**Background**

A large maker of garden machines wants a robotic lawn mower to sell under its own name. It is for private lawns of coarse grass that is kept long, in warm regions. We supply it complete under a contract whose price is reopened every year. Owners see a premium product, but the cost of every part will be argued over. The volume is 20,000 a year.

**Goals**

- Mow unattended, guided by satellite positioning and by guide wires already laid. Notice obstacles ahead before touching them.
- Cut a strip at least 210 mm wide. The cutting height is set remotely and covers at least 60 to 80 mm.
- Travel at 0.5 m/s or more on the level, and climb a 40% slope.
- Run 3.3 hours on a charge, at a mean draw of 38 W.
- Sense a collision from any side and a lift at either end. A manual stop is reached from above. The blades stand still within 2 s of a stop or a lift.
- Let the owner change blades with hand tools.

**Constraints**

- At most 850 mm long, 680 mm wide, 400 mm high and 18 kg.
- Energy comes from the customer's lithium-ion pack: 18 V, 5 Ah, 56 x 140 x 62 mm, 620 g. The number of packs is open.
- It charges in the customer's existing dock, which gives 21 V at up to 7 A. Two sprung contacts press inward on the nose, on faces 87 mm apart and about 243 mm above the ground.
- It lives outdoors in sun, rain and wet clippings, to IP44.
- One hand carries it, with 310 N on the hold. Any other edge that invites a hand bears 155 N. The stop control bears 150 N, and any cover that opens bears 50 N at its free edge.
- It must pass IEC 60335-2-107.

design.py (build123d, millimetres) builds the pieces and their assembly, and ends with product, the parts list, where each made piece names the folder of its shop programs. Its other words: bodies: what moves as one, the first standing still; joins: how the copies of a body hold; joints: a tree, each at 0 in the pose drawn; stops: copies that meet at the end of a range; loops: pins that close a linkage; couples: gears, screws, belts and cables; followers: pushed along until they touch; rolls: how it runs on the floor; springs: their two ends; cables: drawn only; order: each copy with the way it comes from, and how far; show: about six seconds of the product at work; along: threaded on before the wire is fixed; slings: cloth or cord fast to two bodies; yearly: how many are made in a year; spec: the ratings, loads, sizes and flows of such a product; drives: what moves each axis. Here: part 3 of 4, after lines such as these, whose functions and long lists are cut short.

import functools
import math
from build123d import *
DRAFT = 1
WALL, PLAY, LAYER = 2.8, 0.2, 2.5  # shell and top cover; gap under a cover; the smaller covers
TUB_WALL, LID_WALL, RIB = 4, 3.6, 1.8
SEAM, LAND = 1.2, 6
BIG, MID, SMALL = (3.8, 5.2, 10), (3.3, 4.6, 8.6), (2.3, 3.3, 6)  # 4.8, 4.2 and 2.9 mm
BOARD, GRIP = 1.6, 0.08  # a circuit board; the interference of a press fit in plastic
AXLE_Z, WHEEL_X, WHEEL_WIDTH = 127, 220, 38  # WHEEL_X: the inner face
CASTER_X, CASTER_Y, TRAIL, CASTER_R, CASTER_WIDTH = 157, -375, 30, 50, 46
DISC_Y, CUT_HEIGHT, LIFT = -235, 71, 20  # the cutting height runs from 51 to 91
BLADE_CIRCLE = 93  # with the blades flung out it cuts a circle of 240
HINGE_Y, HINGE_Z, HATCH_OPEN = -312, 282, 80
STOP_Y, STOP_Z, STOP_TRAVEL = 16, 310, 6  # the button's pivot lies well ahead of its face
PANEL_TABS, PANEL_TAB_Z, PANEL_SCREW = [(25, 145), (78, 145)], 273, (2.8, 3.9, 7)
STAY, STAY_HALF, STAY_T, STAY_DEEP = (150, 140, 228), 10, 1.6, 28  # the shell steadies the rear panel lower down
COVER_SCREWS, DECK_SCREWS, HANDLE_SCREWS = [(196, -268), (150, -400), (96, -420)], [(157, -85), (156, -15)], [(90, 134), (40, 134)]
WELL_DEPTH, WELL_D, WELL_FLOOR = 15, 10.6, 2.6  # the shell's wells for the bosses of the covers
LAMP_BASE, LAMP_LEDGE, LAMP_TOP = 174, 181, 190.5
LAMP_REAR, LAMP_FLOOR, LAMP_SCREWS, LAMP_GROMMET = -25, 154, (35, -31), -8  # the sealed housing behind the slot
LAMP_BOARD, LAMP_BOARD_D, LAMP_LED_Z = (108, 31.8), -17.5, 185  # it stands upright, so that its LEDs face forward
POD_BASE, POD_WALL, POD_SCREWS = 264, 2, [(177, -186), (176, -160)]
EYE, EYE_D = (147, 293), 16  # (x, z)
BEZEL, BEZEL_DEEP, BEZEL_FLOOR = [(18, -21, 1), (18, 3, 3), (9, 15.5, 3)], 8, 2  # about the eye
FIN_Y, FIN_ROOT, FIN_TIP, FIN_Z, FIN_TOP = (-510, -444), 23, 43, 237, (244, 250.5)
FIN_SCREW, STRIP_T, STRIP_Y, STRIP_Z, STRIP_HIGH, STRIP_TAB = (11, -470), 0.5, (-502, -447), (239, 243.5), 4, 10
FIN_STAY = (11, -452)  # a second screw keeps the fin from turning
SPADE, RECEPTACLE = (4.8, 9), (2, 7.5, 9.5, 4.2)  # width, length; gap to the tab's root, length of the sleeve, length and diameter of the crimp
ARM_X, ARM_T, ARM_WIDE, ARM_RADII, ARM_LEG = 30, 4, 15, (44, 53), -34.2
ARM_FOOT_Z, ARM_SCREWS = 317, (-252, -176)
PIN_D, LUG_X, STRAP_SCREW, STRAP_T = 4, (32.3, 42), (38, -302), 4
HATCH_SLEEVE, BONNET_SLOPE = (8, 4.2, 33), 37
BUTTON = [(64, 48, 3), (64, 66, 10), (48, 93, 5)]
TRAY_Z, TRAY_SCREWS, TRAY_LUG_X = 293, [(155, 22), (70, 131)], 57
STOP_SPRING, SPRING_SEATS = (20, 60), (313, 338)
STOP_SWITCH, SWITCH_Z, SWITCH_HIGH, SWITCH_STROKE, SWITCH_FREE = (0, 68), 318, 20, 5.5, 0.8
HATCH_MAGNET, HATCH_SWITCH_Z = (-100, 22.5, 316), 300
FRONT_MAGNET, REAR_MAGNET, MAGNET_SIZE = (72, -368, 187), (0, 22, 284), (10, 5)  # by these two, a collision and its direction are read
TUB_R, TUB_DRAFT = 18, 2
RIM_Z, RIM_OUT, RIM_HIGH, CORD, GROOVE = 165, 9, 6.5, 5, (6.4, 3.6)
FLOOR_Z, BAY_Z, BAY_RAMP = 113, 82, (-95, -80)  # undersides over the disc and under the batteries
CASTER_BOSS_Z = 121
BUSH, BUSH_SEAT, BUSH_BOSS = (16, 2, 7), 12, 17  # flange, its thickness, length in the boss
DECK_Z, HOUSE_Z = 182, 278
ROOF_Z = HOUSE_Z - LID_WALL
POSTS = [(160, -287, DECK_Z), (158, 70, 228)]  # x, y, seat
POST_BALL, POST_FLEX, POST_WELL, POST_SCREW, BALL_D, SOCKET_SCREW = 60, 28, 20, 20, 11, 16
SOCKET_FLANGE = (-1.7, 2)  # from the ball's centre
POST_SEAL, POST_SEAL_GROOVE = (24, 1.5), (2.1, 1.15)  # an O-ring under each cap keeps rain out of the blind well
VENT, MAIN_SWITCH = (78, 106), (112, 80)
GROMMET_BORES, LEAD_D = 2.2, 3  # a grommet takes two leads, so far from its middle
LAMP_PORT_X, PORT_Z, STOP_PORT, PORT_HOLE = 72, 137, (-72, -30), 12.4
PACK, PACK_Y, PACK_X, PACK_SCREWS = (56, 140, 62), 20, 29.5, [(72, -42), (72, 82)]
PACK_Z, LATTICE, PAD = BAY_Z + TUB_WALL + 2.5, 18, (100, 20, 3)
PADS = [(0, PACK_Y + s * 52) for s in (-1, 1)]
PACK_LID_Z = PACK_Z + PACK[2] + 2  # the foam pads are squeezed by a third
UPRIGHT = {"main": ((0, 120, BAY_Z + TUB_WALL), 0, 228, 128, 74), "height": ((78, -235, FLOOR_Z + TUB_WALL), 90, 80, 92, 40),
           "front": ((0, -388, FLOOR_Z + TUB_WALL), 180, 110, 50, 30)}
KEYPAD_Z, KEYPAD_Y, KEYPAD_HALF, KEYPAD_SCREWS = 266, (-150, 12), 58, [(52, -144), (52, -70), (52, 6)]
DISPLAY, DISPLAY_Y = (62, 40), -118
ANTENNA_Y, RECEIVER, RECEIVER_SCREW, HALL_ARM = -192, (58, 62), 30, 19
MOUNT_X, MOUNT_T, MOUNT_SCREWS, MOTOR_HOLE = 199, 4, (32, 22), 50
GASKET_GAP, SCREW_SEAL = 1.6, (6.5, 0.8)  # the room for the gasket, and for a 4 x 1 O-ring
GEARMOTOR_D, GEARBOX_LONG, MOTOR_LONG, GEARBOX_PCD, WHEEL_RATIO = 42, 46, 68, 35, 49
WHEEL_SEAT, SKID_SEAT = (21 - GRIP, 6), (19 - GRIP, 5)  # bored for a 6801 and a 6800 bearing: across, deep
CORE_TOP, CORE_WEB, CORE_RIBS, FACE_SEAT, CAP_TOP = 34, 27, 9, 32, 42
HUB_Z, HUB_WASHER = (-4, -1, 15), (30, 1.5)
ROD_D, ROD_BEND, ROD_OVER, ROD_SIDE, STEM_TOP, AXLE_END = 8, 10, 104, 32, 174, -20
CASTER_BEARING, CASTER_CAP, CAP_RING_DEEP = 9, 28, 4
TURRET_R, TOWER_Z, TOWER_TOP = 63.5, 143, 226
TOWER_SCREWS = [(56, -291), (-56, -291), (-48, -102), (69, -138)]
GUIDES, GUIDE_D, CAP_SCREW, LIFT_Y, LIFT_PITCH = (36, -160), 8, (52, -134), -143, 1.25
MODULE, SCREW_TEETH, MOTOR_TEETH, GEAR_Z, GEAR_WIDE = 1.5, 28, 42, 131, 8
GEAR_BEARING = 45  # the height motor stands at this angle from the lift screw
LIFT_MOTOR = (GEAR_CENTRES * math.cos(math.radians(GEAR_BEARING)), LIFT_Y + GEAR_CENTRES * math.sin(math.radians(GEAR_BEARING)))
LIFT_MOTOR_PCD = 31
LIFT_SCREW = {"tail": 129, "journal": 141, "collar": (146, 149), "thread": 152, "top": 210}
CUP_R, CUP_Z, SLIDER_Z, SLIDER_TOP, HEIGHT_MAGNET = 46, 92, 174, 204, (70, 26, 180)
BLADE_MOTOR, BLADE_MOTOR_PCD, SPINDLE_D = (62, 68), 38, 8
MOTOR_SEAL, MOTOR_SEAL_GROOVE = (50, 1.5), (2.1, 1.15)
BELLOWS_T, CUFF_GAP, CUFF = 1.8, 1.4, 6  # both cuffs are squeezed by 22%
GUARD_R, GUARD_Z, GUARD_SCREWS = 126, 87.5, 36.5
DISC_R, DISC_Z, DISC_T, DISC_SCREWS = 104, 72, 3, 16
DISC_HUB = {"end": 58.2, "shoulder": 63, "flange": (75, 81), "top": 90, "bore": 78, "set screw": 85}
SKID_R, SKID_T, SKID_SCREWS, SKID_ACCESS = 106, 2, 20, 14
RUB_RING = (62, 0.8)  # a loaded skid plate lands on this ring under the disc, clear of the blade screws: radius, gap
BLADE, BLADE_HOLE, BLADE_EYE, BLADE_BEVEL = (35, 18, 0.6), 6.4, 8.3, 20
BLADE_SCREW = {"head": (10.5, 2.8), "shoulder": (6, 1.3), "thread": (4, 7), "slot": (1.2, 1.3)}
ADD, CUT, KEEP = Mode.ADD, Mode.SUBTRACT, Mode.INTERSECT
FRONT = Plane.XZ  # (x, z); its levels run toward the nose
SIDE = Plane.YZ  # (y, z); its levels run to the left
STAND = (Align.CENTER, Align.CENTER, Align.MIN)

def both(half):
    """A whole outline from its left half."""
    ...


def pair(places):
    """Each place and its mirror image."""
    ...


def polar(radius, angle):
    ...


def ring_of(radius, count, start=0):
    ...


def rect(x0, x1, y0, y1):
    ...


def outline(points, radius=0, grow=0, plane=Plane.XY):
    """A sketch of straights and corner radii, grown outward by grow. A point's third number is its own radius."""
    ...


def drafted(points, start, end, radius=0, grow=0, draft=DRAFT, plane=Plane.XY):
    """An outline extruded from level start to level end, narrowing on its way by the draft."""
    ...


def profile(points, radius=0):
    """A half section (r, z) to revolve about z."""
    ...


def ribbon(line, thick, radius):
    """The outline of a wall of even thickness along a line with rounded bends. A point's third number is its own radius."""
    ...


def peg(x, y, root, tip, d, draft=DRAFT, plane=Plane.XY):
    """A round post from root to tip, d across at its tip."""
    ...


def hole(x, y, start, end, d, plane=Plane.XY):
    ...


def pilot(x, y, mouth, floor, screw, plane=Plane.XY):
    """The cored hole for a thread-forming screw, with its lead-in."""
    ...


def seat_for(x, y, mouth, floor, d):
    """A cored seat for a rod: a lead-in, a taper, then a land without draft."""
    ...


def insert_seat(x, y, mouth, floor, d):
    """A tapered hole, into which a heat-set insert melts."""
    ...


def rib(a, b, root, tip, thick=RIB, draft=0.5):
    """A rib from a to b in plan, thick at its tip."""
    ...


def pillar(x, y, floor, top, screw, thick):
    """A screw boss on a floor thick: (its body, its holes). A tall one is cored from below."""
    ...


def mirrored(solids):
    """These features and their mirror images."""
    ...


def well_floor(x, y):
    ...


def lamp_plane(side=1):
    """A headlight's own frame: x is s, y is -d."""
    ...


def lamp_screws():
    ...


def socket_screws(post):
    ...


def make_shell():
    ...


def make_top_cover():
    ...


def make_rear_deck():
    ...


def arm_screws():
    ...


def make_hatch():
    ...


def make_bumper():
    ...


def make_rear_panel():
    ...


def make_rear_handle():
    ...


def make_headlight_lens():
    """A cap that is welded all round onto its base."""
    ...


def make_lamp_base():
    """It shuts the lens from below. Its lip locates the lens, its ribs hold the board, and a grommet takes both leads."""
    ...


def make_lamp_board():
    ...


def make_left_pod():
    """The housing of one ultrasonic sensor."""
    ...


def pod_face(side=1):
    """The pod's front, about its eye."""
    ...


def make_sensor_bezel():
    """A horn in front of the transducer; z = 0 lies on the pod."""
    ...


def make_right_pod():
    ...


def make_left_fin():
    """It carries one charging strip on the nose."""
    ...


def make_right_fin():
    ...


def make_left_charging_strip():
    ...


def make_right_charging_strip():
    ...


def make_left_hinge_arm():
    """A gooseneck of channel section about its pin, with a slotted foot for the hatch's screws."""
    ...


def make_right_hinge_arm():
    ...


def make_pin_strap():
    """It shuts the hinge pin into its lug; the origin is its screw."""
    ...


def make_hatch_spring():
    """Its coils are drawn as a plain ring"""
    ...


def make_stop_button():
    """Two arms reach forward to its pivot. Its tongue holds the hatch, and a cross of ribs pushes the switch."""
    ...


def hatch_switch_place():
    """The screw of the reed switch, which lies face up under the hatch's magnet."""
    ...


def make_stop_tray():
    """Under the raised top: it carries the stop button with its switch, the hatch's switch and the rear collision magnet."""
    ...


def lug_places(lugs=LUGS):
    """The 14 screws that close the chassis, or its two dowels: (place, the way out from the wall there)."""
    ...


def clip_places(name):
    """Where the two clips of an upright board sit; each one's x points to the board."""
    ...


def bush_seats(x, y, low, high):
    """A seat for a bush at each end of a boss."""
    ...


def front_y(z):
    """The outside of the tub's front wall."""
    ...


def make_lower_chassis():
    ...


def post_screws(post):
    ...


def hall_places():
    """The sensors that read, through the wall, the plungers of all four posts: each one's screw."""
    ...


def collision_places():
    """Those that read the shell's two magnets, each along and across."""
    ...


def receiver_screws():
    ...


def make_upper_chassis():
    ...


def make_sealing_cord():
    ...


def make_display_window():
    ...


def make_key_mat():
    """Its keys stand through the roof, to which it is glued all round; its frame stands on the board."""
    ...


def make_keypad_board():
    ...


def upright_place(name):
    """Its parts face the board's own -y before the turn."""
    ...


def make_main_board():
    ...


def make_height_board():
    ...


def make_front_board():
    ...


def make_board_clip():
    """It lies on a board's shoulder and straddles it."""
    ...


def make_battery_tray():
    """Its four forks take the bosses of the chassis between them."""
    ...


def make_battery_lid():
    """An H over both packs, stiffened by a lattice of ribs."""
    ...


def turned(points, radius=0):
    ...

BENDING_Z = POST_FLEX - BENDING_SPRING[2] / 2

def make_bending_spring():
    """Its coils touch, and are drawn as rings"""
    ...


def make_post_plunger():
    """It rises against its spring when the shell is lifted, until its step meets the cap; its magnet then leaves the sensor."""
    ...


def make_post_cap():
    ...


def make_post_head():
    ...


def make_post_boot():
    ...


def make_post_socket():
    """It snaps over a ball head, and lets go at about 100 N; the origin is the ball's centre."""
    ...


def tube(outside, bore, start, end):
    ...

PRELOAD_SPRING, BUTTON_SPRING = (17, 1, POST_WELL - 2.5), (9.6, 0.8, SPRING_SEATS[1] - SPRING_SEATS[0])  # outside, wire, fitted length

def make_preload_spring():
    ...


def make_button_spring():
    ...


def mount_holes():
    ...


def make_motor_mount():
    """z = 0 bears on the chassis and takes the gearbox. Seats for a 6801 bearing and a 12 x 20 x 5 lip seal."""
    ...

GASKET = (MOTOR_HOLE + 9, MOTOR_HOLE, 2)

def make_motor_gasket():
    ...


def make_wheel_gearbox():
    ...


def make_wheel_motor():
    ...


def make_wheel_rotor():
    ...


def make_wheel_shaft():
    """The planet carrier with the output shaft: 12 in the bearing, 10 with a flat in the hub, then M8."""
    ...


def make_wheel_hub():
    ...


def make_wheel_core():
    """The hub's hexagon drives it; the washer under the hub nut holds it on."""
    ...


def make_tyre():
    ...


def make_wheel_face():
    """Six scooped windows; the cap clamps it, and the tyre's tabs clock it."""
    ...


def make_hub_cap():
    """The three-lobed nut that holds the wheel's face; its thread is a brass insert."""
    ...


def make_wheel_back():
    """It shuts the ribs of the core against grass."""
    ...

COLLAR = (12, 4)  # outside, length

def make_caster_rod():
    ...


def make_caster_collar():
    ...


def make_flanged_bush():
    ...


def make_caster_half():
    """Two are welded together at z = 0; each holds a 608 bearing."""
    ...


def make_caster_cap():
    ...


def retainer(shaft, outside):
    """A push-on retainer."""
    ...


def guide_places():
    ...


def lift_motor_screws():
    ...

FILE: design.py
def make_guide_tower():
    """Its ring squeezes the bellows' cuff into the turret; its deck carries the guide rods, the lift screw and the height motor."""
    z, deck, wall_y = TOWER_Z, TOWER_Z + 3, CAP_SCREW[1] + 5.5
    plan = [(-58, -190), (58, -190), (77, -143, 6), (60, -86, 10), (14, -84, 10), (-56, -94, 7), (-60, -140, 20)]
    pillars = [pillar(*p, deck, TOWER_TOP, MID, 3) for p in pair([CAP_SCREW])]
    with BuildPart() as tower:
        with BuildSketch(Plane.XY.offset(z)):
            add(outline(plan))
            with Locations((0, DISC_Y)):
                Circle(TURRET_R + 8.5)
            for x, y in TOWER_SCREWS[:2]:
                with Locations(Location((x * 0.9, DISC_Y + (y - DISC_Y) * 0.9), math.copysign(45, -x))):
                    SlotCenterToCenter(16, 13)
            with Locations((0, DISC_Y)):
                Circle(TURRET_R - 5.5, mode=CUT)
        extrude(amount=3)
        r = TURRET_R - CUFF_GAP
        add(Pos(0, DISC_Y) * Solid.revolve(profile([(r - 2.4, z + 1), (r - 2.2, z - CUFF - 2), (r - 1, z - CUFF - 2), (r - 0.1, z - CUFF), (r + 0.1, z + 1)]), 360, Axis.Z))
        add(rib((-CAP_SCREW[0], wall_y), (CAP_SCREW[0], wall_y), deck - 1, TOWER_TOP, 2))
        add([rib((x, CAP_SCREW[1]), (x, GUIDES[1] - 4), deck - 1, TOWER_TOP, 2) for x in (-CAP_SCREW[0], CAP_SCREW[0])])
        add([peg(*p, deck - 1, SLIDER_Z - BUSH[1] - LIFT, GUIDE_D + 5.5) for p in guide_places()])
        add([body for body, _ in pillars])
        add([h for _, holes in pillars for h in holes], mode=CUT)
        add([seat_for(*p, SLIDER_Z - BUSH[1] - LIFT, deck, GUIDE_D + 0.05) for p in guide_places()], mode=CUT)
        add([hole(0, LIFT_Y, z, deck, 8.2), hole(*LIFT_MOTOR, z, deck, 12.2), *(hole(*p, z, deck, 3.3) for p in lift_motor_screws()), *(hole(*p, z, deck, MID[1]) for p in TOWER_SCREWS)], mode=CUT)
    return tower.part


def make_tower_cap():
    x, y = CAP_SCREW
    plan = rect(-x - 8, x + 8, GUIDES[1] - 11.5, y + 8)
    with BuildPart() as cap:
        add(drafted(plan, TOWER_TOP, TOWER_TOP + 8, 4))
        add(drafted(plan, TOWER_TOP + 3, TOWER_TOP + 9, 4, -2.3, -DRAFT), mode=CUT)
        add([peg(*p, TOWER_TOP + 1, TOWER_TOP + 9, GUIDE_D + 5) for p in guide_places()])
        add([seat_for(*p, TOWER_TOP, TOWER_TOP + 6.3, GUIDE_D + 0.05) for p in guide_places()], mode=CUT)
        add([hole(*p, TOWER_TOP, TOWER_TOP + 3, MID[1]) for p in pair([CAP_SCREW])], mode=CUT)
    return cap.part


GUIDE_LONG = TOWER_TOP + 6 - TOWER_Z - 3


def make_guide_rod():
    with BuildPart() as rod:
        Cylinder(GUIDE_D / 2, GUIDE_LONG, align=STAND)
        chamfer(rod.edges().filter_by(GeomType.CIRCLE), 0.5)
    return rod.part


LIFT_TAIL, LIFT_JOURNAL, LIFT_COLLAR, LIFT_THREAD, LIFT_BLANK = 6, 8, 12, 8, 7.2


def make_lift_screw():
    """M8, self-locking; its knurled tail takes the gear."""
    tail, journal, (low, high), thread, top = LIFT_SCREW.values()
    return turned([(0, tail), (LIFT_TAIL / 2 - 0.5, tail), (LIFT_TAIL / 2, tail + 0.5), (LIFT_TAIL / 2, journal), (LIFT_JOURNAL / 2 - 0.4, journal), (LIFT_JOURNAL / 2, journal + 0.4), (LIFT_JOURNAL / 2, low), (LIFT_COLLAR / 2, low),
                   (LIFT_COLLAR / 2, high), (LIFT_BLANK / 2, high), (LIFT_BLANK / 2, thread), (LIFT_THREAD / 2, thread), (LIFT_THREAD / 2, top - 0.9), (3.1, top), (0, top)])


def gear_outline(teeth):
    """Involute teeth of 20 degrees, one of them on +x, with 0.2 of backlash a pair."""
    pitch = MODULE * teeth / 2
    base, root, tip = pitch * math.cos(math.radians(20)), pitch - 1.25 * MODULE, pitch + MODULE
    involute = lambda r: math.degrees(math.tan(a := math.acos(min(base / r, 1))) - a)
    half = lambda r: 90 / teeth - math.degrees(0.05 / pitch) + involute(pitch) - involute(r)
    with BuildSketch() as wheel:
        with BuildLine():
            for k in range(teeth):
                at = 360 * k / teeth
                for s in (-1, 1):
                    Spline(*(polar(r, at + s * half(r)) for r in (root + (tip - root) * n / 4 for n in range(5))))
                Line(polar(tip, at - half(tip)), polar(tip, at + half(tip)))
                Line(polar(root, at + half(root)), polar(root, at + 360 / teeth - half(root)))
        make_face()
    return wheel.face()


GEAR_HUB = 11.6


def gear(teeth, bore, hub_top):
    rim = MODULE * (teeth / 2 - 1.25) - 2.5
    with BuildPart() as wheel:
        extrude(gear_outline(teeth), GEAR_WIDE)
        add([peg(0, 0, GEAR_WIDE + 1, GEAR_WIDE / 2 + 1.3, 2 * rim - 0.2), peg(0, 0, -1, GEAR_WIDE / 2 - 1.3, 2 * rim - 0.2)], mode=CUT)
        add([peg(0, 0, GEAR_WIDE / 2, end, GEAR_HUB) for end in (0, hub_top)])
        extrude(bore, hub_top, mode=CUT)
    return wheel.part


def make_screw_gear():
    with BuildSketch() as bore:
        Circle(LIFT_TAIL / 2 - 0.03)
    with BuildPart() as wheel:
        add(gear(SCREW_TEETH, bore.face(), TOWER_Z - 0.2 - GEAR_Z))
        add([peg(0, 0, TOWER_Z - GEAR_Z, LIFT_SCREW["journal"] - GEAR_Z, LIFT_JOURNAL + 0.2), peg(0, 0, TOWER_Z - GEAR_Z, LAND, LIFT_TAIL - 0.06)], mode=CUT)
    return wheel.part


def flatted(d, flat):
    """A 6 mm motor shaft with its flat."""
    with BuildSketch() as section:
        Circle(d / 2)
        with Locations((flat + 2, 0)):
            Rectangle(4, d, mode=CUT)
    return section.face()


def make_motor_gear():
    return gear(MOTOR_TEETH, flatted(5.96, 2.48), GEAR_WIDE)


def make_height_motor():
    """z = 0 is its mounting face."""
    with BuildPart() as motor:
        revolve(profile([(3.05, -3), (6, -3), (6, 0), (18.5, 0), (18.5, 24), (13.8, 24), (13.8, 55), (5, 55), (5, 57), (0, 57), (0, 14), (6.2, 14), (6.2, 8), (3.05, 8)]), Axis.Z)
        add([hole(*p, 0, 7, 3) for p in ring_of(LIFT_MOTOR_PCD / 2, 3, 90)], mode=CUT)
    return motor.part


def make_height_motor_shaft():
    with BuildPart() as shaft:
        revolve(profile([(0, -6), (3, -6), (3, 8.1), (6, 8.1), (6, 13.9), (0, 13.9)]), Axis.Z)
        extrude(Plane.XY.offset(-6) * flatted(6, 2.5), -11)
    return shaft.part


# ---------------------------------------------------------------- cutting unit; the origin lies on the floor under the spindle
CUP_FOOT = CUP_R - 1.4


def make_motor_cup():
    """It holds the blade motor, and slides on the guide rods."""
    plate, lift = SLIDER_Z + 3, LIFT_Y - DISC_Y
    guides = [(x, y - DISC_Y) for x, y in guide_places()]
    (gx, gy), (mx, my, mz) = guides[0], HEIGHT_MAGNET
    with BuildPart() as cup:
        add(peg(0, 0, SLIDER_Z, CUP_Z, 2 * CUP_FOOT))
        chamfer(cup.edges().filter_by(GeomType.CIRCLE).sort_by(Axis.Z)[0], 1)
        with BuildSketch(Plane.XY.offset(SLIDER_Z)):
            Circle(CUP_R + 1)
            add(outline(both([(CUP_R + 0.9, 2), (gx + 9.5, gy + 9.5, 9), (9, lift + 9, 6)])))
            add(outline(rect(30, mx + 4.6, my - 5.5, my + 5.5), 1))
        extrude(amount=3)
        add([*(peg(*p, plate - 1, SLIDER_TOP, BUSH_BOSS, 0.5) for p in guides), peg(0, lift, plate - 1, SLIDER_Z + 14, 15), drafted(rect(mx - 1.8, mx + 4.5, my - 5, my + 5), plate - 1, mz + 3, 1)])
        add([rib((-gx, gy), (gx, gy), plate - 1, SLIDER_TOP - 2, 2.2), rib((0, gy), (0, lift), plate - 1, SLIDER_Z + 12, 2.2)])
        cheek = rib((CUP_R - 1, 8), (gx + 2, gy), plate - 1, SLIDER_TOP - 2, 2.2) & drafted([(0, plate - 1), (gy + 5, plate - 1), (gy + 5, SLIDER_TOP), (gy - 12, SLIDER_TOP - 1), (8, plate + 2)], 0, 60, draft=0, plane=SIDE)
        add(mirrored([cheek]))
        add(peg(0, 0, plate + 40, CUP_Z + 3, 2 * CUP_R - 8.6), mode=CUT)
        add([peg(*p, CUP_Z + 2, CUP_Z + 14, MID[2]).fuse(rib(p, (p[0] * 1.18, p[1] * 1.18), CUP_Z + 2, CUP_Z + 13, 4)) for p in ring_of(GUARD_SCREWS, 3, 90)])
        add([pilot(*p, CUP_Z, CUP_Z + 11.5, MID) for p in ring_of(GUARD_SCREWS, 3, 90)], mode=CUT)
        add([hole(0, 0, CUP_Z, CUP_Z + 3, 22.2), *(hole(*p, CUP_Z, CUP_Z + 3, 4.4) for p in ring_of(BLADE_MOTOR_PCD / 2, 4, 45))], mode=CUT)
        add([bush_seats(*p, SLIDER_Z, SLIDER_TOP) for p in guides], mode=CUT)
        add([insert_seat(0, lift, SLIDER_Z, SLIDER_Z + 12, 9), peg(0, lift, SLIDER_Z + 12, SLIDER_Z + 14, 8.4, 3)], mode=CUT)
        add(drafted([(my - 3.05, mz + 4), (my - 3.05, mz - 3, 3), (my + 3.05, mz - 3, 3), (my + 3.05, mz + 4)], mx, mx + 3.1, draft=0, plane=SIDE), mode=CUT)
        middle, (wide, deep) = sum(MOTOR_SEAL) / 2, MOTOR_SEAL_GROOVE
        revolve(profile(rect(middle - wide / 2, middle + wide / 2, CUP_Z + 3 - deep, CUP_Z + 3)), Axis.Z, mode=CUT)
    return cup.part


def bellows_line():
    low, high, inner, outer = CUP_Z - BELLOWS_T / 2, TOWER_Z - BELLOWS_T / 2, CUP_FOOT + CUFF_GAP / 2, TURRET_R - CUFF_GAP / 2
    return [(GUARD_SCREWS + 5.5, low), (inner, low), (inner + 0.2, CUP_Z + CUFF + 2), (CUP_R + 3, 124), (CUP_R + 8, 124), (CUP_R + 9, 108), (CUP_R + 14, 108),
            (outer - 0.1, TOWER_Z - CUFF - 4), (outer, high), (TURRET_R + 5, high)]


def make_bellows():
    """A rolling fold between cup and turret. Each end has a cuff that seals, and a flange that keeps it in place."""
    return turned(ribbon(bellows_line(), BELLOWS_T, 2.2))


def make_disc_guard():
    """It bears on the cup with three pads; its collar squeezes the bellows' cuff."""
    top, r = CUP_Z - BELLOWS_T, CUP_FOOT + CUFF_GAP
    with BuildPart() as guard:
        revolve(profile([(25, GUARD_Z - 7), (27, GUARD_Z - 7), (27.2, GUARD_Z), (44, GUARD_Z), (GUARD_R - 3, GUARD_Z + 0.2, 2), (GUARD_R - 2.2, GUARD_Z - 9), (GUARD_R, GUARD_Z - 9), (GUARD_R - 0.6, top, 4.5), (25.2, top)]), Axis.Z)
        revolve(profile([(r - 0.05, top - 1), (r + 0.1, CUP_Z + CUFF - 1.5), (r + 0.9, CUP_Z + CUFF), (r + 2.2, CUP_Z + CUFF), (r + 2.4, top - 1)]), Axis.Z)
        add([peg(*p, top - 1, CUP_Z, MID[2]) for p in ring_of(GUARD_SCREWS, 3, 90)])
        add([hole(*p, GUARD_Z, CUP_Z, MID[1]) for p in ring_of(GUARD_SCREWS, 3, 90)], mode=CUT)
    return guard.part


def make_blade_motor():
    """z = 0 is its mounting face."""
    r, long = BLADE_MOTOR[0] / 2, BLADE_MOTOR[1]
    with BuildPart() as motor:
        revolve(profile([(4.05, -3), (11, -3), (11, 0), (r, 0), (r, long, 2), (14, long), (13, long + 4), (4.05, long + 4), (4.05, long - 10), (15.5, long - 10), (15.5, 12), (4.05, 12)]), Axis.Z)
        add([hole(*p, 0, 9, 4) for p in ring_of(BLADE_MOTOR_PCD / 2, 4, 45)], mode=CUT)
    return motor.part


def make_blade_rotor():
    long, end, r = BLADE_MOTOR[1], DISC_HUB["bore"] - CUP_Z - 3, SPINDLE_D / 2
    with BuildPart() as rotor:
        revolve(profile([(0, end), (r - 0.5, end), (r - 0.01, end + 0.5), (r - 0.01, 12.1), (15, 12.1), (15, long - 10.1), (r, long - 10.1), (r, long + 7), (0, long + 7)]), Axis.Z)
        add(drafted(rect(r - 0.6, r + 1, -r, r), end + 3, end + 11, draft=0), mode=CUT)
    return rotor.part


DISC_HUB_D = {"seat": 10, "spigot": 12.8, "flange": 44, "boss": 20}
SKID_THREAD = (6, 10, 12.5)  # M6: its size, the depth tapped and the depth drilled
SPINDLE_DRILL, DRILL_POINT = 7.8, math.tan(math.radians(20))


def make_disc_hub():
    end, shoulder, (low, high), top, bore, screw = DISC_HUB.values()
    seat, spigot, flange, boss = (d / 2 for d in DISC_HUB_D.values())
    with BuildPart() as hub:
        revolve(profile([(3, end), (seat - 0.3, end), (seat, end + 0.3), (seat, shoulder), (spigot, shoulder), (spigot, low), (flange, low), (flange, high), (boss, high), (boss, top - 0.5), (boss - 0.5, top), (4.4, top),
                         (SPINDLE_D / 2, top - 0.4), (SPINDLE_D / 2, bore), (SPINDLE_DRILL / 2, bore), (SPINDLE_DRILL / 2, bore - 0.6), (0, bore - 0.6 - SPINDLE_DRILL / 2 * DRILL_POINT),
                         (0, end + SKID_THREAD[2] + 2.5 * DRILL_POINT), (2.5, end + SKID_THREAD[2]), (2.5, end + SKID_THREAD[1]), (3, end + SKID_THREAD[1])]), Axis.Z)
        add([hole(*p, low, high, 4) for p in ring_of(DISC_SCREWS, 3, 60)], mode=CUT)
        add(hole(0, screw, 0, boss + 1, 4, SIDE), mode=CUT)
    return hub.part


def make_cutting_disc():
    top = DISC_Z + DISC_T
    with BuildPart() as disc:
        revolve(profile([(6.5, DISC_Z), (DISC_R, DISC_Z), (DISC_R - 0.2, top + 4), (DISC_R - 2.2, top + 4), (DISC_R - 2.3, top), (31.2, top), (31, top + 7), (29.2, top + 7), (29, top), (6.5, top)]), Axis.Z)
        ring, foot = RUB_RING[0], DISC_HUB["shoulder"] + SKID_T + RUB_RING[1]
        revolve(profile([(ring - 2, foot, 0.8), (ring, foot, 0.8), (ring + 0.15, DISC_Z + 1), (ring - 2.15, DISC_Z + 1)]), Axis.Z)
        add([rib(polar(30, a), polar(DISC_R - 1, a), top - 1, top + 3) for a in range(0, 360, 30)])
        add([peg(*p, top - 1, top + 7.5, 10.5) for p in ring_of(BLADE_CIRCLE, 3)])
        add([hole(*p, DISC_Z, DISC_Z + 8.5, 5) for p in ring_of(BLADE_CIRCLE, 3)], mode=CUT)
        add([hole(*p, DISC_Z, top, 4.4) for p in ring_of(DISC_SCREWS, 3, 60)], mode=CUT)
    return disc.part


def blade_plan():
    return rect(-BLADE_EYE, BLADE[0] - BLADE_EYE, -BLADE[1] / 2, BLADE[1] / 2)


def make_blade():
    """Ground on both long edges, as the disc turns either way."""
    _, wide, thick = BLADE
    run = thick / math.tan(math.radians(BLADE_BEVEL))
    with BuildPart() as blade:
        extrude(outline(blade_plan(), 1), thick)
        extrude(outline([(-wide / 2, 0), (wide / 2, 0), (wide / 2 - run, thick), (run - wide / 2, thick)], plane=SIDE), 40, both=True, mode=KEEP)
        Hole(BLADE_HOLE / 2)
    return blade.part


def make_blade_screw():
    """z = 0 is the shoulder that bears on the insert; the shank points to -z."""
    (head, high), (shoulder, free), (thread, long), (slot, deep) = BLADE_SCREW.values()
    with BuildPart() as screw:
        revolve(profile([(0, -long), (thread / 2 - 0.5, -long), (thread / 2, 0.5 - long), (thread / 2, 0), (shoulder / 2, 0), (shoulder / 2, free), (head / 2, free), (head / 2, free + high, 1), (0, free + high)]), Axis.Z)
        with Locations((0, 0, free + high)):
            Box(head + 1, slot, 2 * deep, mode=CUT)
    return screw.part


SKID_BORE = 16


def make_skid_plate():
    with BuildPart() as plate:
        with BuildSketch():
            Circle(SKID_R)
            Circle(SKID_BORE / 2, mode=CUT)
            with PolarLocations(SKID_SCREWS, 3):
                Circle(SMALL[1] / 2, mode=CUT)
            with PolarLocations(BLADE_CIRCLE, 3):
                Circle(SKID_ACCESS / 2, mode=CUT)
        extrude(amount=SKID_T)
    return plate.part


def make_skid_hub():
    """z = 0 bears on the skid plate, which shuts a 6800 bearing in."""
    seat, deep = SKID_SEAT[0] / 2, SKID_SEAT[1]
    with BuildPart() as hub:
        revolve(profile([(9.9, 0), (seat, -0.4), (seat, -deep), (8.3, -deep), (8.2, -10), (26, -10, 4), (27, 0), (24.6, 0), (24, -7.6, 1.5), (12.2, -7.6), (12, 0)]), Axis.Z)
        add([peg(*p, -8, 0, SMALL[2]) for p in ring_of(SKID_SCREWS, 3)])
        add([pilot(*p, 0, -8.9, SMALL) for p in ring_of(SKID_SCREWS, 3)], mode=CUT)
    return hub.part


# ---------------------------------------------------------------- standard parts and bought units
PAN_HEADS = {2.9: (5.5, 2.4), 3.5: (6.6, 2.9), 4.2: (8, 3.5), 4.8: (9.1, 4)}
MACHINE_HEADS = {3: (5.6, 2.4, 1.1), 4: (7.6, 2.2, 0.6), 6: (10.5, 3.3, 0.9)}  # across, high, height of the rim


def screw(section, top, key, deep):
    with BuildPart() as piece:
        revolve(profile(section), Axis.Z)
        extrude(outline(ring_of(key / math.sqrt(3), 6), plane=Plane.XY.offset(top)), -deep, mode=CUT)
    return piece.part


def tapping_screw(d, long):
    head, high = PAN_HEADS[d]
    return screw([(0, -long), (d / 10, -long), (d / 2, 0.8 * d - long), (d / 2, 0), (head / 2, 0), (head / 2, 0.58 * high), (head / 3, high), (0, high)], high, 0.7 * d, high / 2)


def machine_screw(d, long):
    head, high, rim = MACHINE_HEADS[d]
    return screw([(0, -long), (0.39 * d, -long), (d / 2, 0.11 * d - long), (d / 2, 0), (head / 2, 0), (head / 2, rim), (0.4 * d, high), (0, high)], high, 0.6 * d, high / 2)


def make_set_screw():
    return screw([(0, -6), (1.5, -6), (2, -5.5), (2, 0), (0, 0)], 0, 2, 2.3)


def nut(d, flats, high):
    with BuildPart() as piece:
        extrude(outline(ring_of(flats / math.sqrt(3), 6)), high)
        Hole(d / 2)
    return piece.part


def make_hub_nut():
    with BuildPart() as piece:
        extrude(outline(ring_of(13 / math.sqrt(3), 6)), 6.8)
        add(peg(0, 0, 6.8, 9.2, 10.4, 20))
        Hole(8 / 2)
    return piece.part


def pin(d, long):
    return turned([(0, 0), (d / 2 - 0.4, 0), (d / 2, 0.4), (d / 2, long - 0.4), (d / 2 - 0.4, long), (0, long)])


BEARINGS = {"608": (8, 12.5, 22, 7), "6800": (10, 12.9, 19, 5), "6801": (12, 14.9, 21, 5)}  # bore, inner ring, outside, width


def bearing_rings(name):
    """The row of balls is drawn as a ridge on the inner ring."""
    bore, ring, outside, wide = BEARINGS[name]
    r, row = ring / 2, (outside - ring) / 4
    race = lambda gap: [(r + gap, 0), (r + gap, wide / 4 - gap), (r + row + gap, wide / 4 - gap), (r + row + gap, 3 * wide / 4 + gap), (r + gap, 3 * wide / 4 + gap), (r + gap, wide)]
    return turned([(bore / 2, 0), *race(0), (bore / 2, wide)]), turned([(outside / 2, 0, 0.3), *race(0.05), (outside / 2, wide, 0.3)])


def make_lip_seal():
    return turned([(6, 0.6), (7, 0.6), (7, 3.8), (8.8, 3.8), (8.8, 0), (10, 0), (10, 5), (6.6, 5), (6, 1.6)])


def o_ring(bore, cord):
    with BuildPart() as ring:
        Torus((bore + cord) / 2, cord / 2)
    return ring.part


GROMMET_TOP = TUB_WALL + 2.5


def make_grommet():
    """Its waist is squeezed by the hole, and so closes on the leads."""
    with BuildPart() as grommet:
        revolve(profile([(0, -2), (8.5, -2, 1), (8.5, 0), (6.4, 0), (6.4, TUB_WALL), (7, TUB_WALL), (6, GROMMET_TOP), (0, GROMMET_TOP)]), Axis.Z)
        with Locations(*pair([(GROMMET_BORES, 0)])):
            Hole(LEAD_D / 2)
    return grommet.part


def make_cable_tie():
    """Drawn tight round both leads behind a grommet, it takes their pull."""
    with BuildPart() as tie:
        with BuildSketch():
            SlotCenterToCenter(2 * GROMMET_BORES, LEAD_D + 2)
            with Locations((0, LEAD_D / 2 + 2)):
                Rectangle(4.5, 4)
            SlotCenterToCenter(2 * GROMMET_BORES, LEAD_D, mode=CUT)
        extrude(amount=2.5)
    return tie.part


PORT = {"thread": 12, "barrel": 12, "tail": 17, "flange": 3, "nose": 11}
PLUG_OUTLET, PORT_SEAL, PORT_GROOVE = (22, 0, 21.5), (12, 1.5), (8, 1.15)


def make_port():
    """An M12 x 1 panel socket to IEC 61076-2; z = 0 bears on the outside of the wall."""
    (d, barrel, tail, flange, nose), (groove, deep) = PORT.values(), PORT_GROOVE
    return turned([(0, -tail), (4.5, -tail), (4.5, -barrel), (d / 2, -barrel), (d / 2, deep), (groove, deep), (groove, 0), (9, 0), (9, flange, 0.6), (d / 2, flange), (d / 2, nose), (0, nose)])


def make_angle_plug():
    """It is screwed onto its socket, whose origin it shares; the lead leaves along x."""
    r, start, nose, (out, _, z) = PORT["thread"] / 2, PORT["flange"] + 1, PORT["nose"], PLUG_OUTLET
    with BuildPart() as plug:
        revolve(profile([(r, start), (7.5, start), (7.5, 15), (6.5, 15), (6.5, z + 6.5, 3), (0, z + 6.5), (0, nose), (r, nose)]), Axis.Z)
        add(hole(0, z, 0, out, 9, SIDE))
    return plug.part


def make_receptacle():
    """Its sprung sleeve grips the tab; the origin is the root of the tab's underside."""
    (gap, sleeve, crimp, d), wide = RECEPTACLE, SPADE[0] / 2
    with BuildPart() as receptacle:
        add(drafted(rect(-wide - 0.5, wide + 0.5, -0.5, STRIP_T + 1.2), gap, gap + sleeve + 0.5, 0.6, draft=0, plane=FRONT))
        add(hole(0, STRIP_T / 2, gap + sleeve, gap + sleeve + crimp, d, FRONT))
        add(drafted(rect(-wide, wide, 0, STRIP_T), gap, gap + sleeve, draft=0, plane=FRONT), mode=CUT)
    return receptacle.part


def make_foam_pad():
    with BuildPart() as pad:
        Box(*PAD)
    return pad.part


def make_vent():
    """A snap-in plug with a membrane, through which the sealed chassis breathes and the buzzer is heard."""
    return turned([(0, -4), (8.5, -4, 1), (8.5, 0), (6, 0), (6, TUB_WALL), (6.5, TUB_WALL), (5.4, TUB_WALL + 3), (4.4, TUB_WALL + 3), (4.4, -2), (0, -2)])


def make_main_switch():
    with BuildPart() as switch:
        add([drafted(rect(-10.5, 10.5, -7.5, 7.5), 0, 2, draft=0), drafted(rect(-9.5, 9.5, -6.35, 6.35), 0, -11, draft=0)])
        add(drafted([(-8.3, 2), (8.3, 2), (8.3, 5), (-8.3, 3)], -5, 5, draft=0, plane=FRONT))
        add(mirrored([drafted([(9, -TUB_WALL), (10.1, -TUB_WALL), (9, -10)], -3, 3, draft=0, plane=FRONT)]))
        add([drafted(rect(x - 0.4, x + 0.4, -2.4, 2.4), -11, -17, draft=0) for x in (-3.5, 3.5)])
    return switch.part


def make_battery_pack():
    with BuildPart() as pack:
        Box(*PACK, align=STAND)
        fillet(pack.edges().filter_by(Axis.Y), 6)
    return pack.part


def make_hall_sensor():
    """The potted housing of the Hall sensors and the reed switch. z = 0 bears on its boss; the chip lies HALL_ARM from the screw."""
    with BuildPart() as sensor:
        add([drafted(rect(-4, HALL_ARM, -4, 4), 0, -2, 2, draft=0), drafted(rect(5, HALL_ARM + 5, -5, 5), 0, -5.5, 2, draft=0)])
        Hole(SMALL[1] / 2)
    return sensor.part


def make_transducer():
    """z = 0 is the back of its rim."""
    r = EYE_D / 2
    return turned([(0, 2), (r - 0.5, 2), (r, 3.5), (r + 1.5, 3.5, 0.6), (r + 1.5, 0), (r, 0), (r, -12), (0, -12)])


def make_display():
    with BuildPart() as module:
        Box(DISPLAY[0] + 10, DISPLAY[1] + 8, 7, align=STAND)
    return module.part


ANTENNA_STUD, SWITCH_BARREL, SWITCH_BODY = (12, 14), (12, 12), 20  # thread, length


def make_antenna():
    """A patch antenna on its ground plane, with a threaded stud."""
    d, long = ANTENNA_STUD
    return turned([(0, -long), (d / 2, -long), (d / 2, 0), (35, 0), (35, 1.5), (27, 1.5), (25, 18, 6), (0, 20)])


def make_receiver():
    with BuildPart() as module:
        add([drafted(rect(-5, 5, -RECEIVER_SCREW - 5, RECEIVER_SCREW + 5), 0, -2, 3, draft=0), drafted(rect(-21, 21, -25, 25), 0, -13, 3, draft=0)])
        with Locations((0, RECEIVER_SCREW), (0, -RECEIVER_SCREW)):
            Hole(SMALL[1] / 2)
    return module.part


def make_stop_switch():
    """z = 0 is the shoulder that bears on the underside of the pedestal."""
    d, long = SWITCH_BARREL
    return turned([(0, -SWITCH_BODY), (8, -SWITCH_BODY, 1), (8, 0), (d / 2, 0), (d / 2, long), (3.55, long), (3.55, -SWITCH_STROKE - 0.5), (0, -SWITCH_STROKE - 0.5)])


def make_stop_plunger():
    return turned([(0, 0), (3.5, 0), (3.5, SWITCH_HIGH, 1.5), (0, SWITCH_HIGH)])


# ---------------------------------------------------------------- places
UP, DOWN = Location(), Location((0, 0, 0), (180, 0, 0))  # where a screw's head looks


def at(places, z, way=UP):
    return [Pos(*p[:2], z) * way for p in places]


def axle(side, x):
    """On the rear axle: z outward, x up."""
    return Plane((side * x, 0, AXLE_Z), (0, 0, 1), (side, 0, 0)).location


def across(x, y, z, side=1):
    """z along the product's x."""
    return Plane((x, y, z), (0, 1, 0), (side, 0, 0)).location


def bushed(low, high):
    return [Pos(0, 0, low), Pos(0, 0, high) * DOWN]


def on_each(frames, places):
    return [frame * place for frame in frames for place in places]


SIDES = (1, -1)  # left, right
MOUNTS, WHEELS = ([axle(side, x) for side in SIDES] for x in (MOUNT_X, WHEEL_X))
CASTERS = at(pair([(CASTER_X, CASTER_Y)]), 0)
CASTER_AXLES = [caster * across(0, TRAIL, CASTER_R) for caster in CASTERS]
POST_SEATS = [Pos(*p) for p in pair(POSTS)]
SPINDLE = Pos(0, DISC_Y, 0)
BLADES = [SPINDLE * Rot(0, 0, a) * Pos(BLADE_CIRCLE, 0, 0) for a in range(0, 360, 120)]
LAMPS = [lamp_plane(side).location for side in SIDES]
LAMP_BOARD_PLACE = Location((0, BOARD - LAMP_BOARD_D, LAMP_FLOOR + LAYER), (90, 0, 0))
LAMP_OUTLETS = on_each(LAMPS, [Pos(0, -LAMP_GROMMET, LAMP_FLOOR)])
# The sockets for the charging lead, both lamps and the stop circuit; x is the way that the lead leaves its plug
WALL_OUT = Vector(0, *polar(1, 180 + TUB_DRAFT))
PORTS = [*(Plane((x, front_y(PORT_Z), PORT_Z), way, WALL_OUT).location for x, way in ((0, WALL_OUT.cross(Vector(1, 0, 0))), (LAMP_PORT_X, (1, 0, 0)), (-LAMP_PORT_X, (-1, 0, 0)))),
         Location((*STOP_PORT, HOUSE_Z), 180)]
SPADES = at(pair([(FIN_SCREW[0], FIN_SCREW[1] - STRIP_TAB / 2)]), FIN_Z)
CLIPS = [place for name in UPRIGHT for place in clip_places(name)]
MOTOR_GEAR_TURN = Rot(0, 0, GEAR_BEARING + 180 / MOTOR_TEETH)
STEM_WASHER_Z = RIM_Z + BUSH[1] + 0.2
WASHER = 1.6
STRAP_Z = HINGE_Z - PIN_D / 2 - STRAP_T
SKID_Z = DISC_HUB["shoulder"]
EYES = [pod_face(side).location for side in SIDES]
HINGE_PIN, BUTTON_PIN = 80, 10


def well_screws(places):
    return [Pos(x, y, well_floor(abs(x), y) - WELL_FLOOR) * DOWN for x, y in pair(places)]


if __name__ == "__main__":
    big, mid, small, m4 = tapping_screw(4.8, 19), tapping_screw(4.2, 13), tapping_screw(2.9, 9.5), machine_screw(4, 10)
    washer, magnet, m8_insert, m4_insert = tube(16, 8.4, 0, WASHER), pin(6, 3), tube(9, 8, -12, 0), tube(5, 4, -8, 0)
    wheel_inner, wheel_outer = bearing_rings("6801")
    caster_inner, caster_outer = bearing_rings("608")
    skid_inner, skid_outer = bearing_rings("6800")
    port, plug, panel_nut, sensor, big_magnet = make_port(), make_angle_plug(), nut(12, 18, 6), make_hall_sensor(), pin(*MAGNET_SIZE)

    def copies(piece, places):
        return [place * piece for place in places]

    assembly = Compound(children=[
        Location() * make_lower_chassis(),  # Lower chassis-1
        Location() * make_sealing_cord(),  # Sealing cord-1
        Location() * make_upper_chassis(),  # Upper chassis-1
        *copies(big, at([p for p, _ in lug_places()], RIM_Z + 3)),  # Chassis screw
        PORTS[0] * port,  # Charge socket-1
        PORTS[0] * plug,  # Charge plug-1
        *copies(port, PORTS[1:]),  # Signal socket
        *copies(plug, PORTS[1:]),  # Signal plug
        *copies(o_ring(*PORT_SEAL), on_each(PORTS, [Pos(0, 0, PORT_GROOVE[1] / 2)])),  # Socket seal
        *copies(panel_nut, [place * Pos(0, 0, -wall) * DOWN for place, wall in zip(PORTS, (TUB_WALL, TUB_WALL, TUB_WALL, LID_WALL))]),  # Socket nut
        Pos(*VENT, BAY_Z) * make_vent(),  # Vent-1
        Pos(*MAIN_SWITCH, BAY_Z) * DOWN * make_main_switch(),  # Main switch-1
        # wheel drives
        *copies(make_motor_mount(), MOUNTS),  # Motor mount
        *copies(make_motor_gasket(), on_each(MOUNTS, [Pos(0, 0, -(GASKET_GAP + GASKET[2]) / 2)])),  # Motor gasket
        *copies(mid, on_each(MOUNTS, at(mount_holes(), MOUNT_T))),  # Mount screw
        *copies(make_wheel_gearbox(), MOUNTS),  # Wheel gearbox
        *copies(make_wheel_motor(), MOUNTS),  # Wheel motor
        *copies(make_wheel_rotor(), MOUNTS),  # Wheel rotor
        *copies(make_wheel_shaft(), MOUNTS),  # Wheel shaft
        *copies(m4, on_each(MOUNTS, at(ring_of(GEARBOX_PCD / 2, 4, 45), MOUNT_T))),  # Gearbox screw
        *copies(o_ring(4, 1), on_each(MOUNTS, at(ring_of(GEARBOX_PCD / 2, 4, 45), SCREW_SEAL[1] / 2))),  # Screw seal
        *copies(wheel_inner, on_each(MOUNTS, [Pos(0, 0, 1)])),  # Wheel bearing inner ring
        *copies(wheel_outer, on_each(MOUNTS, [Pos(0, 0, 1)])),  # Wheel bearing outer ring
        *copies(make_lip_seal(), on_each(MOUNTS, [Pos(0, 0, 8.5)])),  # Lip seal
        *copies(make_wheel_hub(), WHEELS),  # Wheel hub
        *copies(tube(HUB_WASHER[0], 8.4, 0, HUB_WASHER[1]), on_each(WHEELS, [Pos(0, 0, HUB_Z[2])])),  # Hub washer
        *copies(make_hub_nut(), on_each(WHEELS, [Pos(0, 0, HUB_Z[2] + HUB_WASHER[1])])),  # Hub nut
        *copies(make_wheel_core(), WHEELS),  # Wheel core
        *copies(make_tyre(), WHEELS),  # Tyre
        *copies(make_wheel_back(), WHEELS),  # Wheel back
        *copies(make_wheel_face(), WHEELS),  # Wheel face
        *copies(make_hub_cap(), WHEELS),  # Hub cap
        *copies(m8_insert, on_each(WHEELS, [Pos(0, 0, FACE_SEAT - 5) * DOWN])),  # Cap insert
        # casters
        *copies(make_caster_rod(), CASTERS),  # Caster rod
        *copies(make_caster_collar(), [*on_each(CASTERS, [Pos(0, 0, CASTER_BOSS_Z - BUSH[1] - COLLAR[1])]), *on_each(CASTER_AXLES, [Pos(0, 0, CASTER_BEARING + 7)])]),  # Caster collar
        *copies(make_flanged_bush(), [*on_each(CASTERS, bushed(CASTER_BOSS_Z, RIM_Z)), *on_each(at(guide_places(), 0), bushed(SLIDER_Z, SLIDER_TOP))]),  # Flanged bush
        *copies(washer, on_each(CASTERS, [Pos(0, 0, STEM_WASHER_Z)])),  # Stem washer
        *copies(retainer(ROD_D, 15), [*on_each(CASTERS, [Pos(0, 0, STEM_WASHER_Z + WASHER)]), *on_each(CASTER_AXLES, [DOWN * Pos(0, 0, CASTER_BEARING + 7)])]),  # Retainer
        *copies(make_caster_half(), on_each(CASTER_AXLES, [UP, DOWN])),  # Caster half
        *copies(caster_inner, on_each(CASTER_AXLES, [way * Pos(0, 0, CASTER_BEARING) for way in (UP, DOWN)])),  # Caster bearing inner ring
        *copies(caster_outer, on_each(CASTER_AXLES, [way * Pos(0, 0, CASTER_BEARING) for way in (UP, DOWN)])),  # Caster bearing outer ring
        *copies(make_caster_cap(), on_each(CASTER_AXLES, [DOWN * Pos(0, 0, CASTER_WIDTH / 2)])),  # Caster cap
        # height unit
        Location() * make_guide_tower(),  # Guide tower-1
        *copies(mid, at(TOWER_SCREWS, TOWER_Z + 3)),  # Tower screw
        *copies(make_guide_rod(), at(guide_places(), TOWER_Z + 3)),  # Guide rod

        Location() * make_tower_cap(),  # Tower cap-1
        *copies(mid, at(pair([CAP_SCREW]), TOWER_TOP + 3)),  # Tower cap screw
        Pos(0, LIFT_Y, 0) * make_lift_screw(),  # Lift screw-1
        Pos(0, LIFT_Y, GEAR_Z) * Rot(0, 0, GEAR_BEARING) * make_screw_gear(),  # Screw gear-1
        Pos(*LIFT_MOTOR, GEAR_Z) * MOTOR_GEAR_TURN * make_motor_gear(),  # Motor gear-1
        Pos(*LIFT_MOTOR, TOWER_Z + 3) * make_height_motor(),  # Height motor-1
        Pos(*LIFT_MOTOR, TOWER_Z + 3) * MOTOR_GEAR_TURN * make_height_motor_shaft(),  # Height motor shaft-1
        *copies(machine_screw(3, 8), at(lift_motor_screws(), TOWER_Z, DOWN)),  # Height motor screw
        *copies(retainer(LIFT_TAIL, 12), at([(0, LIFT_Y), LIFT_MOTOR], GEAR_Z, DOWN)),  # Gear retainer
        # cutting unit
        SPINDLE * make_motor_cup(),  # Motor cup-1
        Pos(0, LIFT_Y, SLIDER_Z) * DOWN * m8_insert,  # Lift nut-1
        SPINDLE * across(*HEIGHT_MAGNET) * magnet,  # Height magnet-1
        SPINDLE * make_bellows(),  # Bellows-1
        SPINDLE * make_disc_guard(),  # Disc guard-1
        *copies(mid, on_each([SPINDLE], at(ring_of(GUARD_SCREWS, 3, 90), GUARD_Z, DOWN))),  # Guard screw
        SPINDLE * Pos(0, 0, CUP_Z + 3 - MOTOR_SEAL_GROOVE[1] / 2) * o_ring(*MOTOR_SEAL),  # Motor seal-1
        SPINDLE * Pos(0, 0, CUP_Z + 3) * make_blade_motor(),  # Blade motor-1
        SPINDLE * Pos(0, 0, CUP_Z + 3) * make_blade_rotor(),  # Blade rotor-1
        *copies(m4, on_each([SPINDLE], at(ring_of(BLADE_MOTOR_PCD / 2, 4, 45), CUP_Z, DOWN))),  # Blade motor screw
        SPINDLE * make_disc_hub(),  # Disc hub-1
        SPINDLE * across(SPINDLE_D / 2 - 0.6 + 6, 0, DISC_HUB["set screw"]) * make_set_screw(),  # Set screw-1
        SPINDLE * make_cutting_disc(),  # Cutting disc-1
        *copies(machine_screw(4, 8), on_each([SPINDLE], at(ring_of(DISC_SCREWS, 3, 60), DISC_Z, DOWN))),  # Disc screw
        *copies(m4_insert, on_each(BLADES, [Pos(0, 0, DISC_Z) * DOWN])),  # Blade insert
        *copies(make_blade(), on_each(BLADES, [Pos(0, 0, DISC_Z - BLADE_SCREW["shoulder"][1])])),  # Blade
        *copies(make_blade_screw(), on_each(BLADES, [Pos(0, 0, DISC_Z) * DOWN])),  # Blade screw
        SPINDLE * Pos(0, 0, SKID_Z) * make_skid_plate(),  # Skid plate-1
        SPINDLE * Pos(0, 0, SKID_Z) * make_skid_hub(),  # Skid hub-1
        *copies(small, on_each([SPINDLE], at(ring_of(SKID_SCREWS, 3), SKID_Z + SKID_T))),  # Skid screw
        SPINDLE * Pos(0, 0, SKID_Z - 5) * skid_inner,  # Skid bearing inner ring-1
        SPINDLE * Pos(0, 0, SKID_Z - 5) * skid_outer,  # Skid bearing outer ring-1
        SPINDLE * Pos(0, 0, SKID_Z - 5 - WASHER) * tube(12, 6.4, 0, WASHER),  # Spindle washer-1
        SPINDLE * Pos(0, 0, SKID_Z - 5 - WASHER) * DOWN * machine_screw(6, 10),  # Spindle screw-1
        # batteries and boards
        Location() * make_battery_tray(),  # Battery tray-1
        *copies(make_battery_pack(), at(pair([(PACK_X, PACK_Y)]), PACK_Z)),  # Battery pack
        Location() * make_battery_lid(),  # Battery lid-1
        *copies(make_foam_pad(), at(PADS, PACK_LID_Z - PAD[2] / 2)),  # Foam pad
        *copies(mid, at(pair(PACK_SCREWS), PACK_LID_Z + 2.5)),  # Battery screw
        upright_place("main") * make_main_board(),  # Main board-1
        upright_place("height") * make_height_board(),  # Height board-1
        upright_place("front") * make_front_board(),  # Front board-1
        *copies(make_board_clip(), CLIPS),  # Board clip
        *copies(mid, on_each(CLIPS, [Pos(0, 0, 2.5)])),  # Clip screw
        # in the upper chassis
        Location() * make_key_mat(),  # Key mat-1
        Pos(0, 0, KEYPAD_Z - BOARD) * make_keypad_board(),  # Keypad board-1
        *copies(small, at(pair(KEYPAD_SCREWS), KEYPAD_Z - BOARD, DOWN)),  # Keypad screw
        Pos(0, DISPLAY_Y, KEYPAD_Z) * make_display(),  # Display-1
        Pos(0, DISPLAY_Y, HOUSE_Z - 1) * make_display_window(),  # Display window-1
        Pos(0, ANTENNA_Y, HOUSE_Z) * make_antenna(),  # Antenna-1
        Pos(0, ANTENNA_Y, ROOF_Z - 6) * panel_nut,  # Antenna nut-1
        Pos(*RECEIVER, KEYPAD_Z) * make_receiver(),  # Receiver-1
        *copies(small, at(receiver_screws(), KEYPAD_Z - 2, DOWN)),  # Receiver screw
        *copies(sensor, hall_places()),  # Hall sensor
        *copies(sensor, collision_places()),  # Collision sensor
        *copies(small, on_each([*hall_places(), *collision_places(), hatch_switch_place()], [Pos(0, 0, -2) * DOWN])),  # Sensor screw
        # shell posts
        *copies(make_post_plunger(), POST_SEATS),  # Post plunger
        *copies(magnet, on_each(POST_SEATS, [Pos(0, 0, 1 - POST_WELL)])),  # Lift magnet
        *copies(make_preload_spring(), on_each(POST_SEATS, [Pos(0, 0, -PRELOAD_SPRING[2])])),  # Preload spring
        *copies(o_ring(*POST_SEAL), on_each(POST_SEATS, [Pos(0, 0, -POST_SEAL_GROOVE[1] / 2)])),  # Post seal
        *copies(make_post_cap(), POST_SEATS),  # Post cap
        *copies(mid, on_each(POST_SEATS, at(post_screws((0, 0)), 3))),  # Post screw
        *copies(make_bending_spring(), on_each(POST_SEATS, [Pos(0, 0, BENDING_Z)])),  # Bending spring
        *copies(make_post_head(), POST_SEATS),  # Post head
        *copies(make_post_boot(), POST_SEATS),  # Post boot
        *copies(make_post_socket(), on_each(POST_SEATS, [Pos(0, 0, POST_BALL)])),  # Post socket
        *copies(mid, on_each(POST_SEATS, at(socket_screws((0, 0)), POST_BALL + SOCKET_FLANGE[0], DOWN))),  # Socket screw
        # the shell
        Location() * make_shell(),  # Shell-1
        Location() * make_bumper(),  # Bumper-1
        Location() * make_top_cover(),  # Top cover-1
        *copies(mid, well_screws(COVER_SCREWS)),  # Cover screw
        Location() * make_rear_deck(),  # Rear deck-1
        *copies(mid, well_screws(DECK_SCREWS)),  # Deck screw
        Location() * make_rear_handle(),  # Rear handle-1
        *copies(mid, well_screws(HANDLE_SCREWS)),  # Handle screw
        Location() * make_rear_panel(),  # Rear panel-1
        *copies(tapping_screw(3.5, 13), at(pair(PANEL_TABS), PANEL_TAB_Z - 2.6, DOWN)),  # Panel screw
        *copies(tapping_screw(3.5, 13), [Pos(x, y - STAY_T - 0.1, z) * FRONT.location for x, y, z in pair([STAY])]),  # Stay screw
        *copies(make_headlight_lens(), LAMPS),  # Headlight lens
        *copies(make_lamp_base(), LAMPS),  # Lamp base
        *copies(make_lamp_board(), on_each(LAMPS, [LAMP_BOARD_PLACE])),  # Lamp board
        *copies(make_grommet(), LAMP_OUTLETS),  # Grommet
        *copies(make_cable_tie(), on_each(LAMP_OUTLETS, [Pos(0, 0, GROMMET_TOP + 1)])),  # Cable tie
        *copies(mid, at(pair(lamp_screws()), LAMP_BASE - LAYER, DOWN)),  # Lamp screw
        Location() * make_left_pod(),  # Left pod-1
        Location() * make_right_pod(),  # Right pod-1
        *copies(make_sensor_bezel(), EYES),  # Sensor bezel
        *copies(make_transducer(), on_each(EYES, [Pos(0, 0, BEZEL_FLOOR)])),  # Ultrasonic transducer
        *copies(mid, at(pair(POD_SCREWS), POD_BASE, DOWN)),  # Pod screw
        Location() * make_left_fin(),  # Left fin-1
        Location() * make_right_fin(),  # Right fin-1
        Location() * make_left_charging_strip(),  # Left charging strip-1
        Location() * make_right_charging_strip(),  # Right charging strip-1
        *copies(make_receptacle(), SPADES),  # Receptacle
        *copies(tapping_screw(2.9, 8), [*at(pair([FIN_SCREW]), FIN_Z, DOWN), *at(pair([FIN_STAY]), FIN_Z + STRIP_T, DOWN)]),  # Fin screw
        # hatch and stop button
        Location() * make_hatch(),  # Hatch-1
        Pos(ARM_X, HINGE_Y, HINGE_Z) * make_left_hinge_arm(),  # Left hinge arm-1
        Pos(-ARM_X, HINGE_Y, HINGE_Z) * make_right_hinge_arm(),  # Right hinge arm-1
        *copies(mid, at(arm_screws(), ARM_FOOT_Z - 2.8, DOWN)),  # Arm screw
        across(-HINGE_PIN / 2, HINGE_Y, HINGE_Z) * pin(PIN_D, HINGE_PIN),  # Hinge pin-1
        across(-HATCH_SLEEVE[2] / 2, HINGE_Y, HINGE_Z) * tube(*HATCH_SLEEVE[:2], 0, HATCH_SLEEVE[2]),  # Spring sleeve-1
        Pos(0, HINGE_Y, HINGE_Z) * make_hatch_spring(),  # Hatch spring-1
        Pos(*HATCH_MAGNET) * big_magnet,  # Hatch magnet-1
        *copies(make_pin_strap(), at(pair([STRAP_SCREW]), STRAP_Z)),  # Pin strap
        *copies(mid, at(pair([STRAP_SCREW]), STRAP_Z, DOWN)),  # Strap screw
        Location() * make_stop_tray(),  # Stop tray-1
        *copies(mid, at(pair(TRAY_SCREWS), TRAY_Z - 3, DOWN)),  # Tray screw
        *copies(big_magnet, [Pos(*REAR_MAGNET), Pos(*FRONT_MAGNET)]),  # Collision magnet
        hatch_switch_place() * sensor,  # Hatch switch-1
        Pos(*STOP_SWITCH, SWITCH_Z) * make_stop_switch(),  # Stop switch-1
        Pos(*STOP_SWITCH, SWITCH_Z) * make_stop_plunger(),  # Stop switch plunger-1
        Pos(*STOP_SWITCH, SWITCH_Z + LAYER) * panel_nut,  # Switch nut-1
        Location() * make_stop_button(),  # Stop button-1
        *copies(pin(PIN_D, BUTTON_PIN), [across(side * (BUTTON[0][0] - BUTTON_PIN), STOP_Y, STOP_Z, side) for side in SIDES]),  # Button pin
        *copies(make_button_spring(), at(pair([STOP_SPRING]), SPRING_SEATS[0])),  # Button spring
    ])


# ---------------------------------------------------------------- the product
GREY, DARK, BLACK, GREEN = "#686a6d plastic", "#3a3b3d plastic", "#1c1c1d plastic", "#1d6b3c plastic"
GLASS_FILLED, EPDM, ACETAL, STAINLESS = "PA6-GF30", "rubber EPDM", "acetal (POM)", "stainless steel 304"
MADE = {
    "Shell": ("ASA", GREY), "Top cover": ("ASA", GREY), "Rear deck": ("ASA", GREY), "Hatch": ("ASA", GREY), "Rear panel": ("ASA", GREY),
    "Rear handle": ("ASA", GREY), "Bumper": (EPDM, "black rubber"), "Headlight lens": ("PC", "clear"), "Lamp base": ("PC", BLACK), "Lamp board": ("FR4", BLACK),
    "Left pod": ("ASA", GREY), "Right pod": ("ASA", GREY), "Sensor bezel": ("ASA", BLACK), "Left fin": ("ASA", DARK), "Right fin": ("ASA", DARK),
    "Left charging strip": ("phosphor bronze", "phosphor bronze"), "Right charging strip": ("phosphor bronze", "phosphor bronze"),
    "Left hinge arm": (GLASS_FILLED, BLACK), "Right hinge arm": (GLASS_FILLED, BLACK), "Pin strap": (GLASS_FILLED, BLACK),
    "Stop button": ("ASA", "#d0201a plastic"), "Stop tray": ("ASA", BLACK), "Button spring": (STAINLESS, "stainless steel"), "Hatch spring": ("stainless spring steel 301", "stainless steel"),
    "Lower chassis": ("ASA", DARK), "Upper chassis": ("ASA", DARK), "Display window": ("PC", "clear"), "Key mat": (EPDM, "#9a9c9e plastic"),
    "Keypad board": ("FR4", GREEN), "Main board": ("FR4", GREEN), "Height board": ("FR4", GREEN), "Front board": ("FR4", GREEN),
    "Board clip": (GLASS_FILLED, BLACK), "Battery tray": ("PP", BLACK), "Battery lid": ("ABS", BLACK),
    "Post plunger": (ACETAL, "white plastic"), "Post cap": (ACETAL, BLACK), "Post head": (ACETAL, BLACK), "Post boot": (EPDM, "black rubber"),
    "Post socket": ("TPU", BLACK), "Preload spring": (STAINLESS, "stainless steel"),
    "Motor mount": (GLASS_FILLED, BLACK), "Motor gasket": (EPDM, "black rubber"), "Wheel hub": ("sintered stainless steel", "steel"),
    "Wheel core": ("PP", "#f06414 plastic"), "Tyre": ("TPE", "#303032 plastic"), "Wheel back": ("PP", BLACK), "Wheel face": ("ASA", "#c8c9cb plastic"), "Hub cap": ("ASA", DARK),
    "Caster rod": (STAINLESS, "stainless steel"), "Caster collar": ("stainless steel 303", "stainless steel"), "Flanged bush": (ACETAL, BLACK),
    "Caster half": ("PA6", BLACK), "Caster cap": ("PA6", BLACK),
    "Guide tower": (GLASS_FILLED, BLACK), "Tower cap": (GLASS_FILLED, BLACK), "Guide rod": (STAINLESS, "stainless steel"), "Lift screw": (STAINLESS, "stainless steel"),
    "Screw gear": (ACETAL, "white plastic"), "Motor gear": (ACETAL, "white plastic"), "Motor cup": (GLASS_FILLED, BLACK), "Bellows": (EPDM, "black rubber"),
    "Disc guard": (GLASS_FILLED, BLACK), "Disc hub": ("aluminium 6061-T6", "aluminium"), "Cutting disc": (GLASS_FILLED, BLACK), "Blade": ("stainless steel 420", "steel"),
    "Blade screw": ("bolt steel 23MnB4", "zinc steel"), "Skid plate": ("aluminium 5052-H32", "aluminium"), "Skid hub": (GLASS_FILLED, BLACK),
}
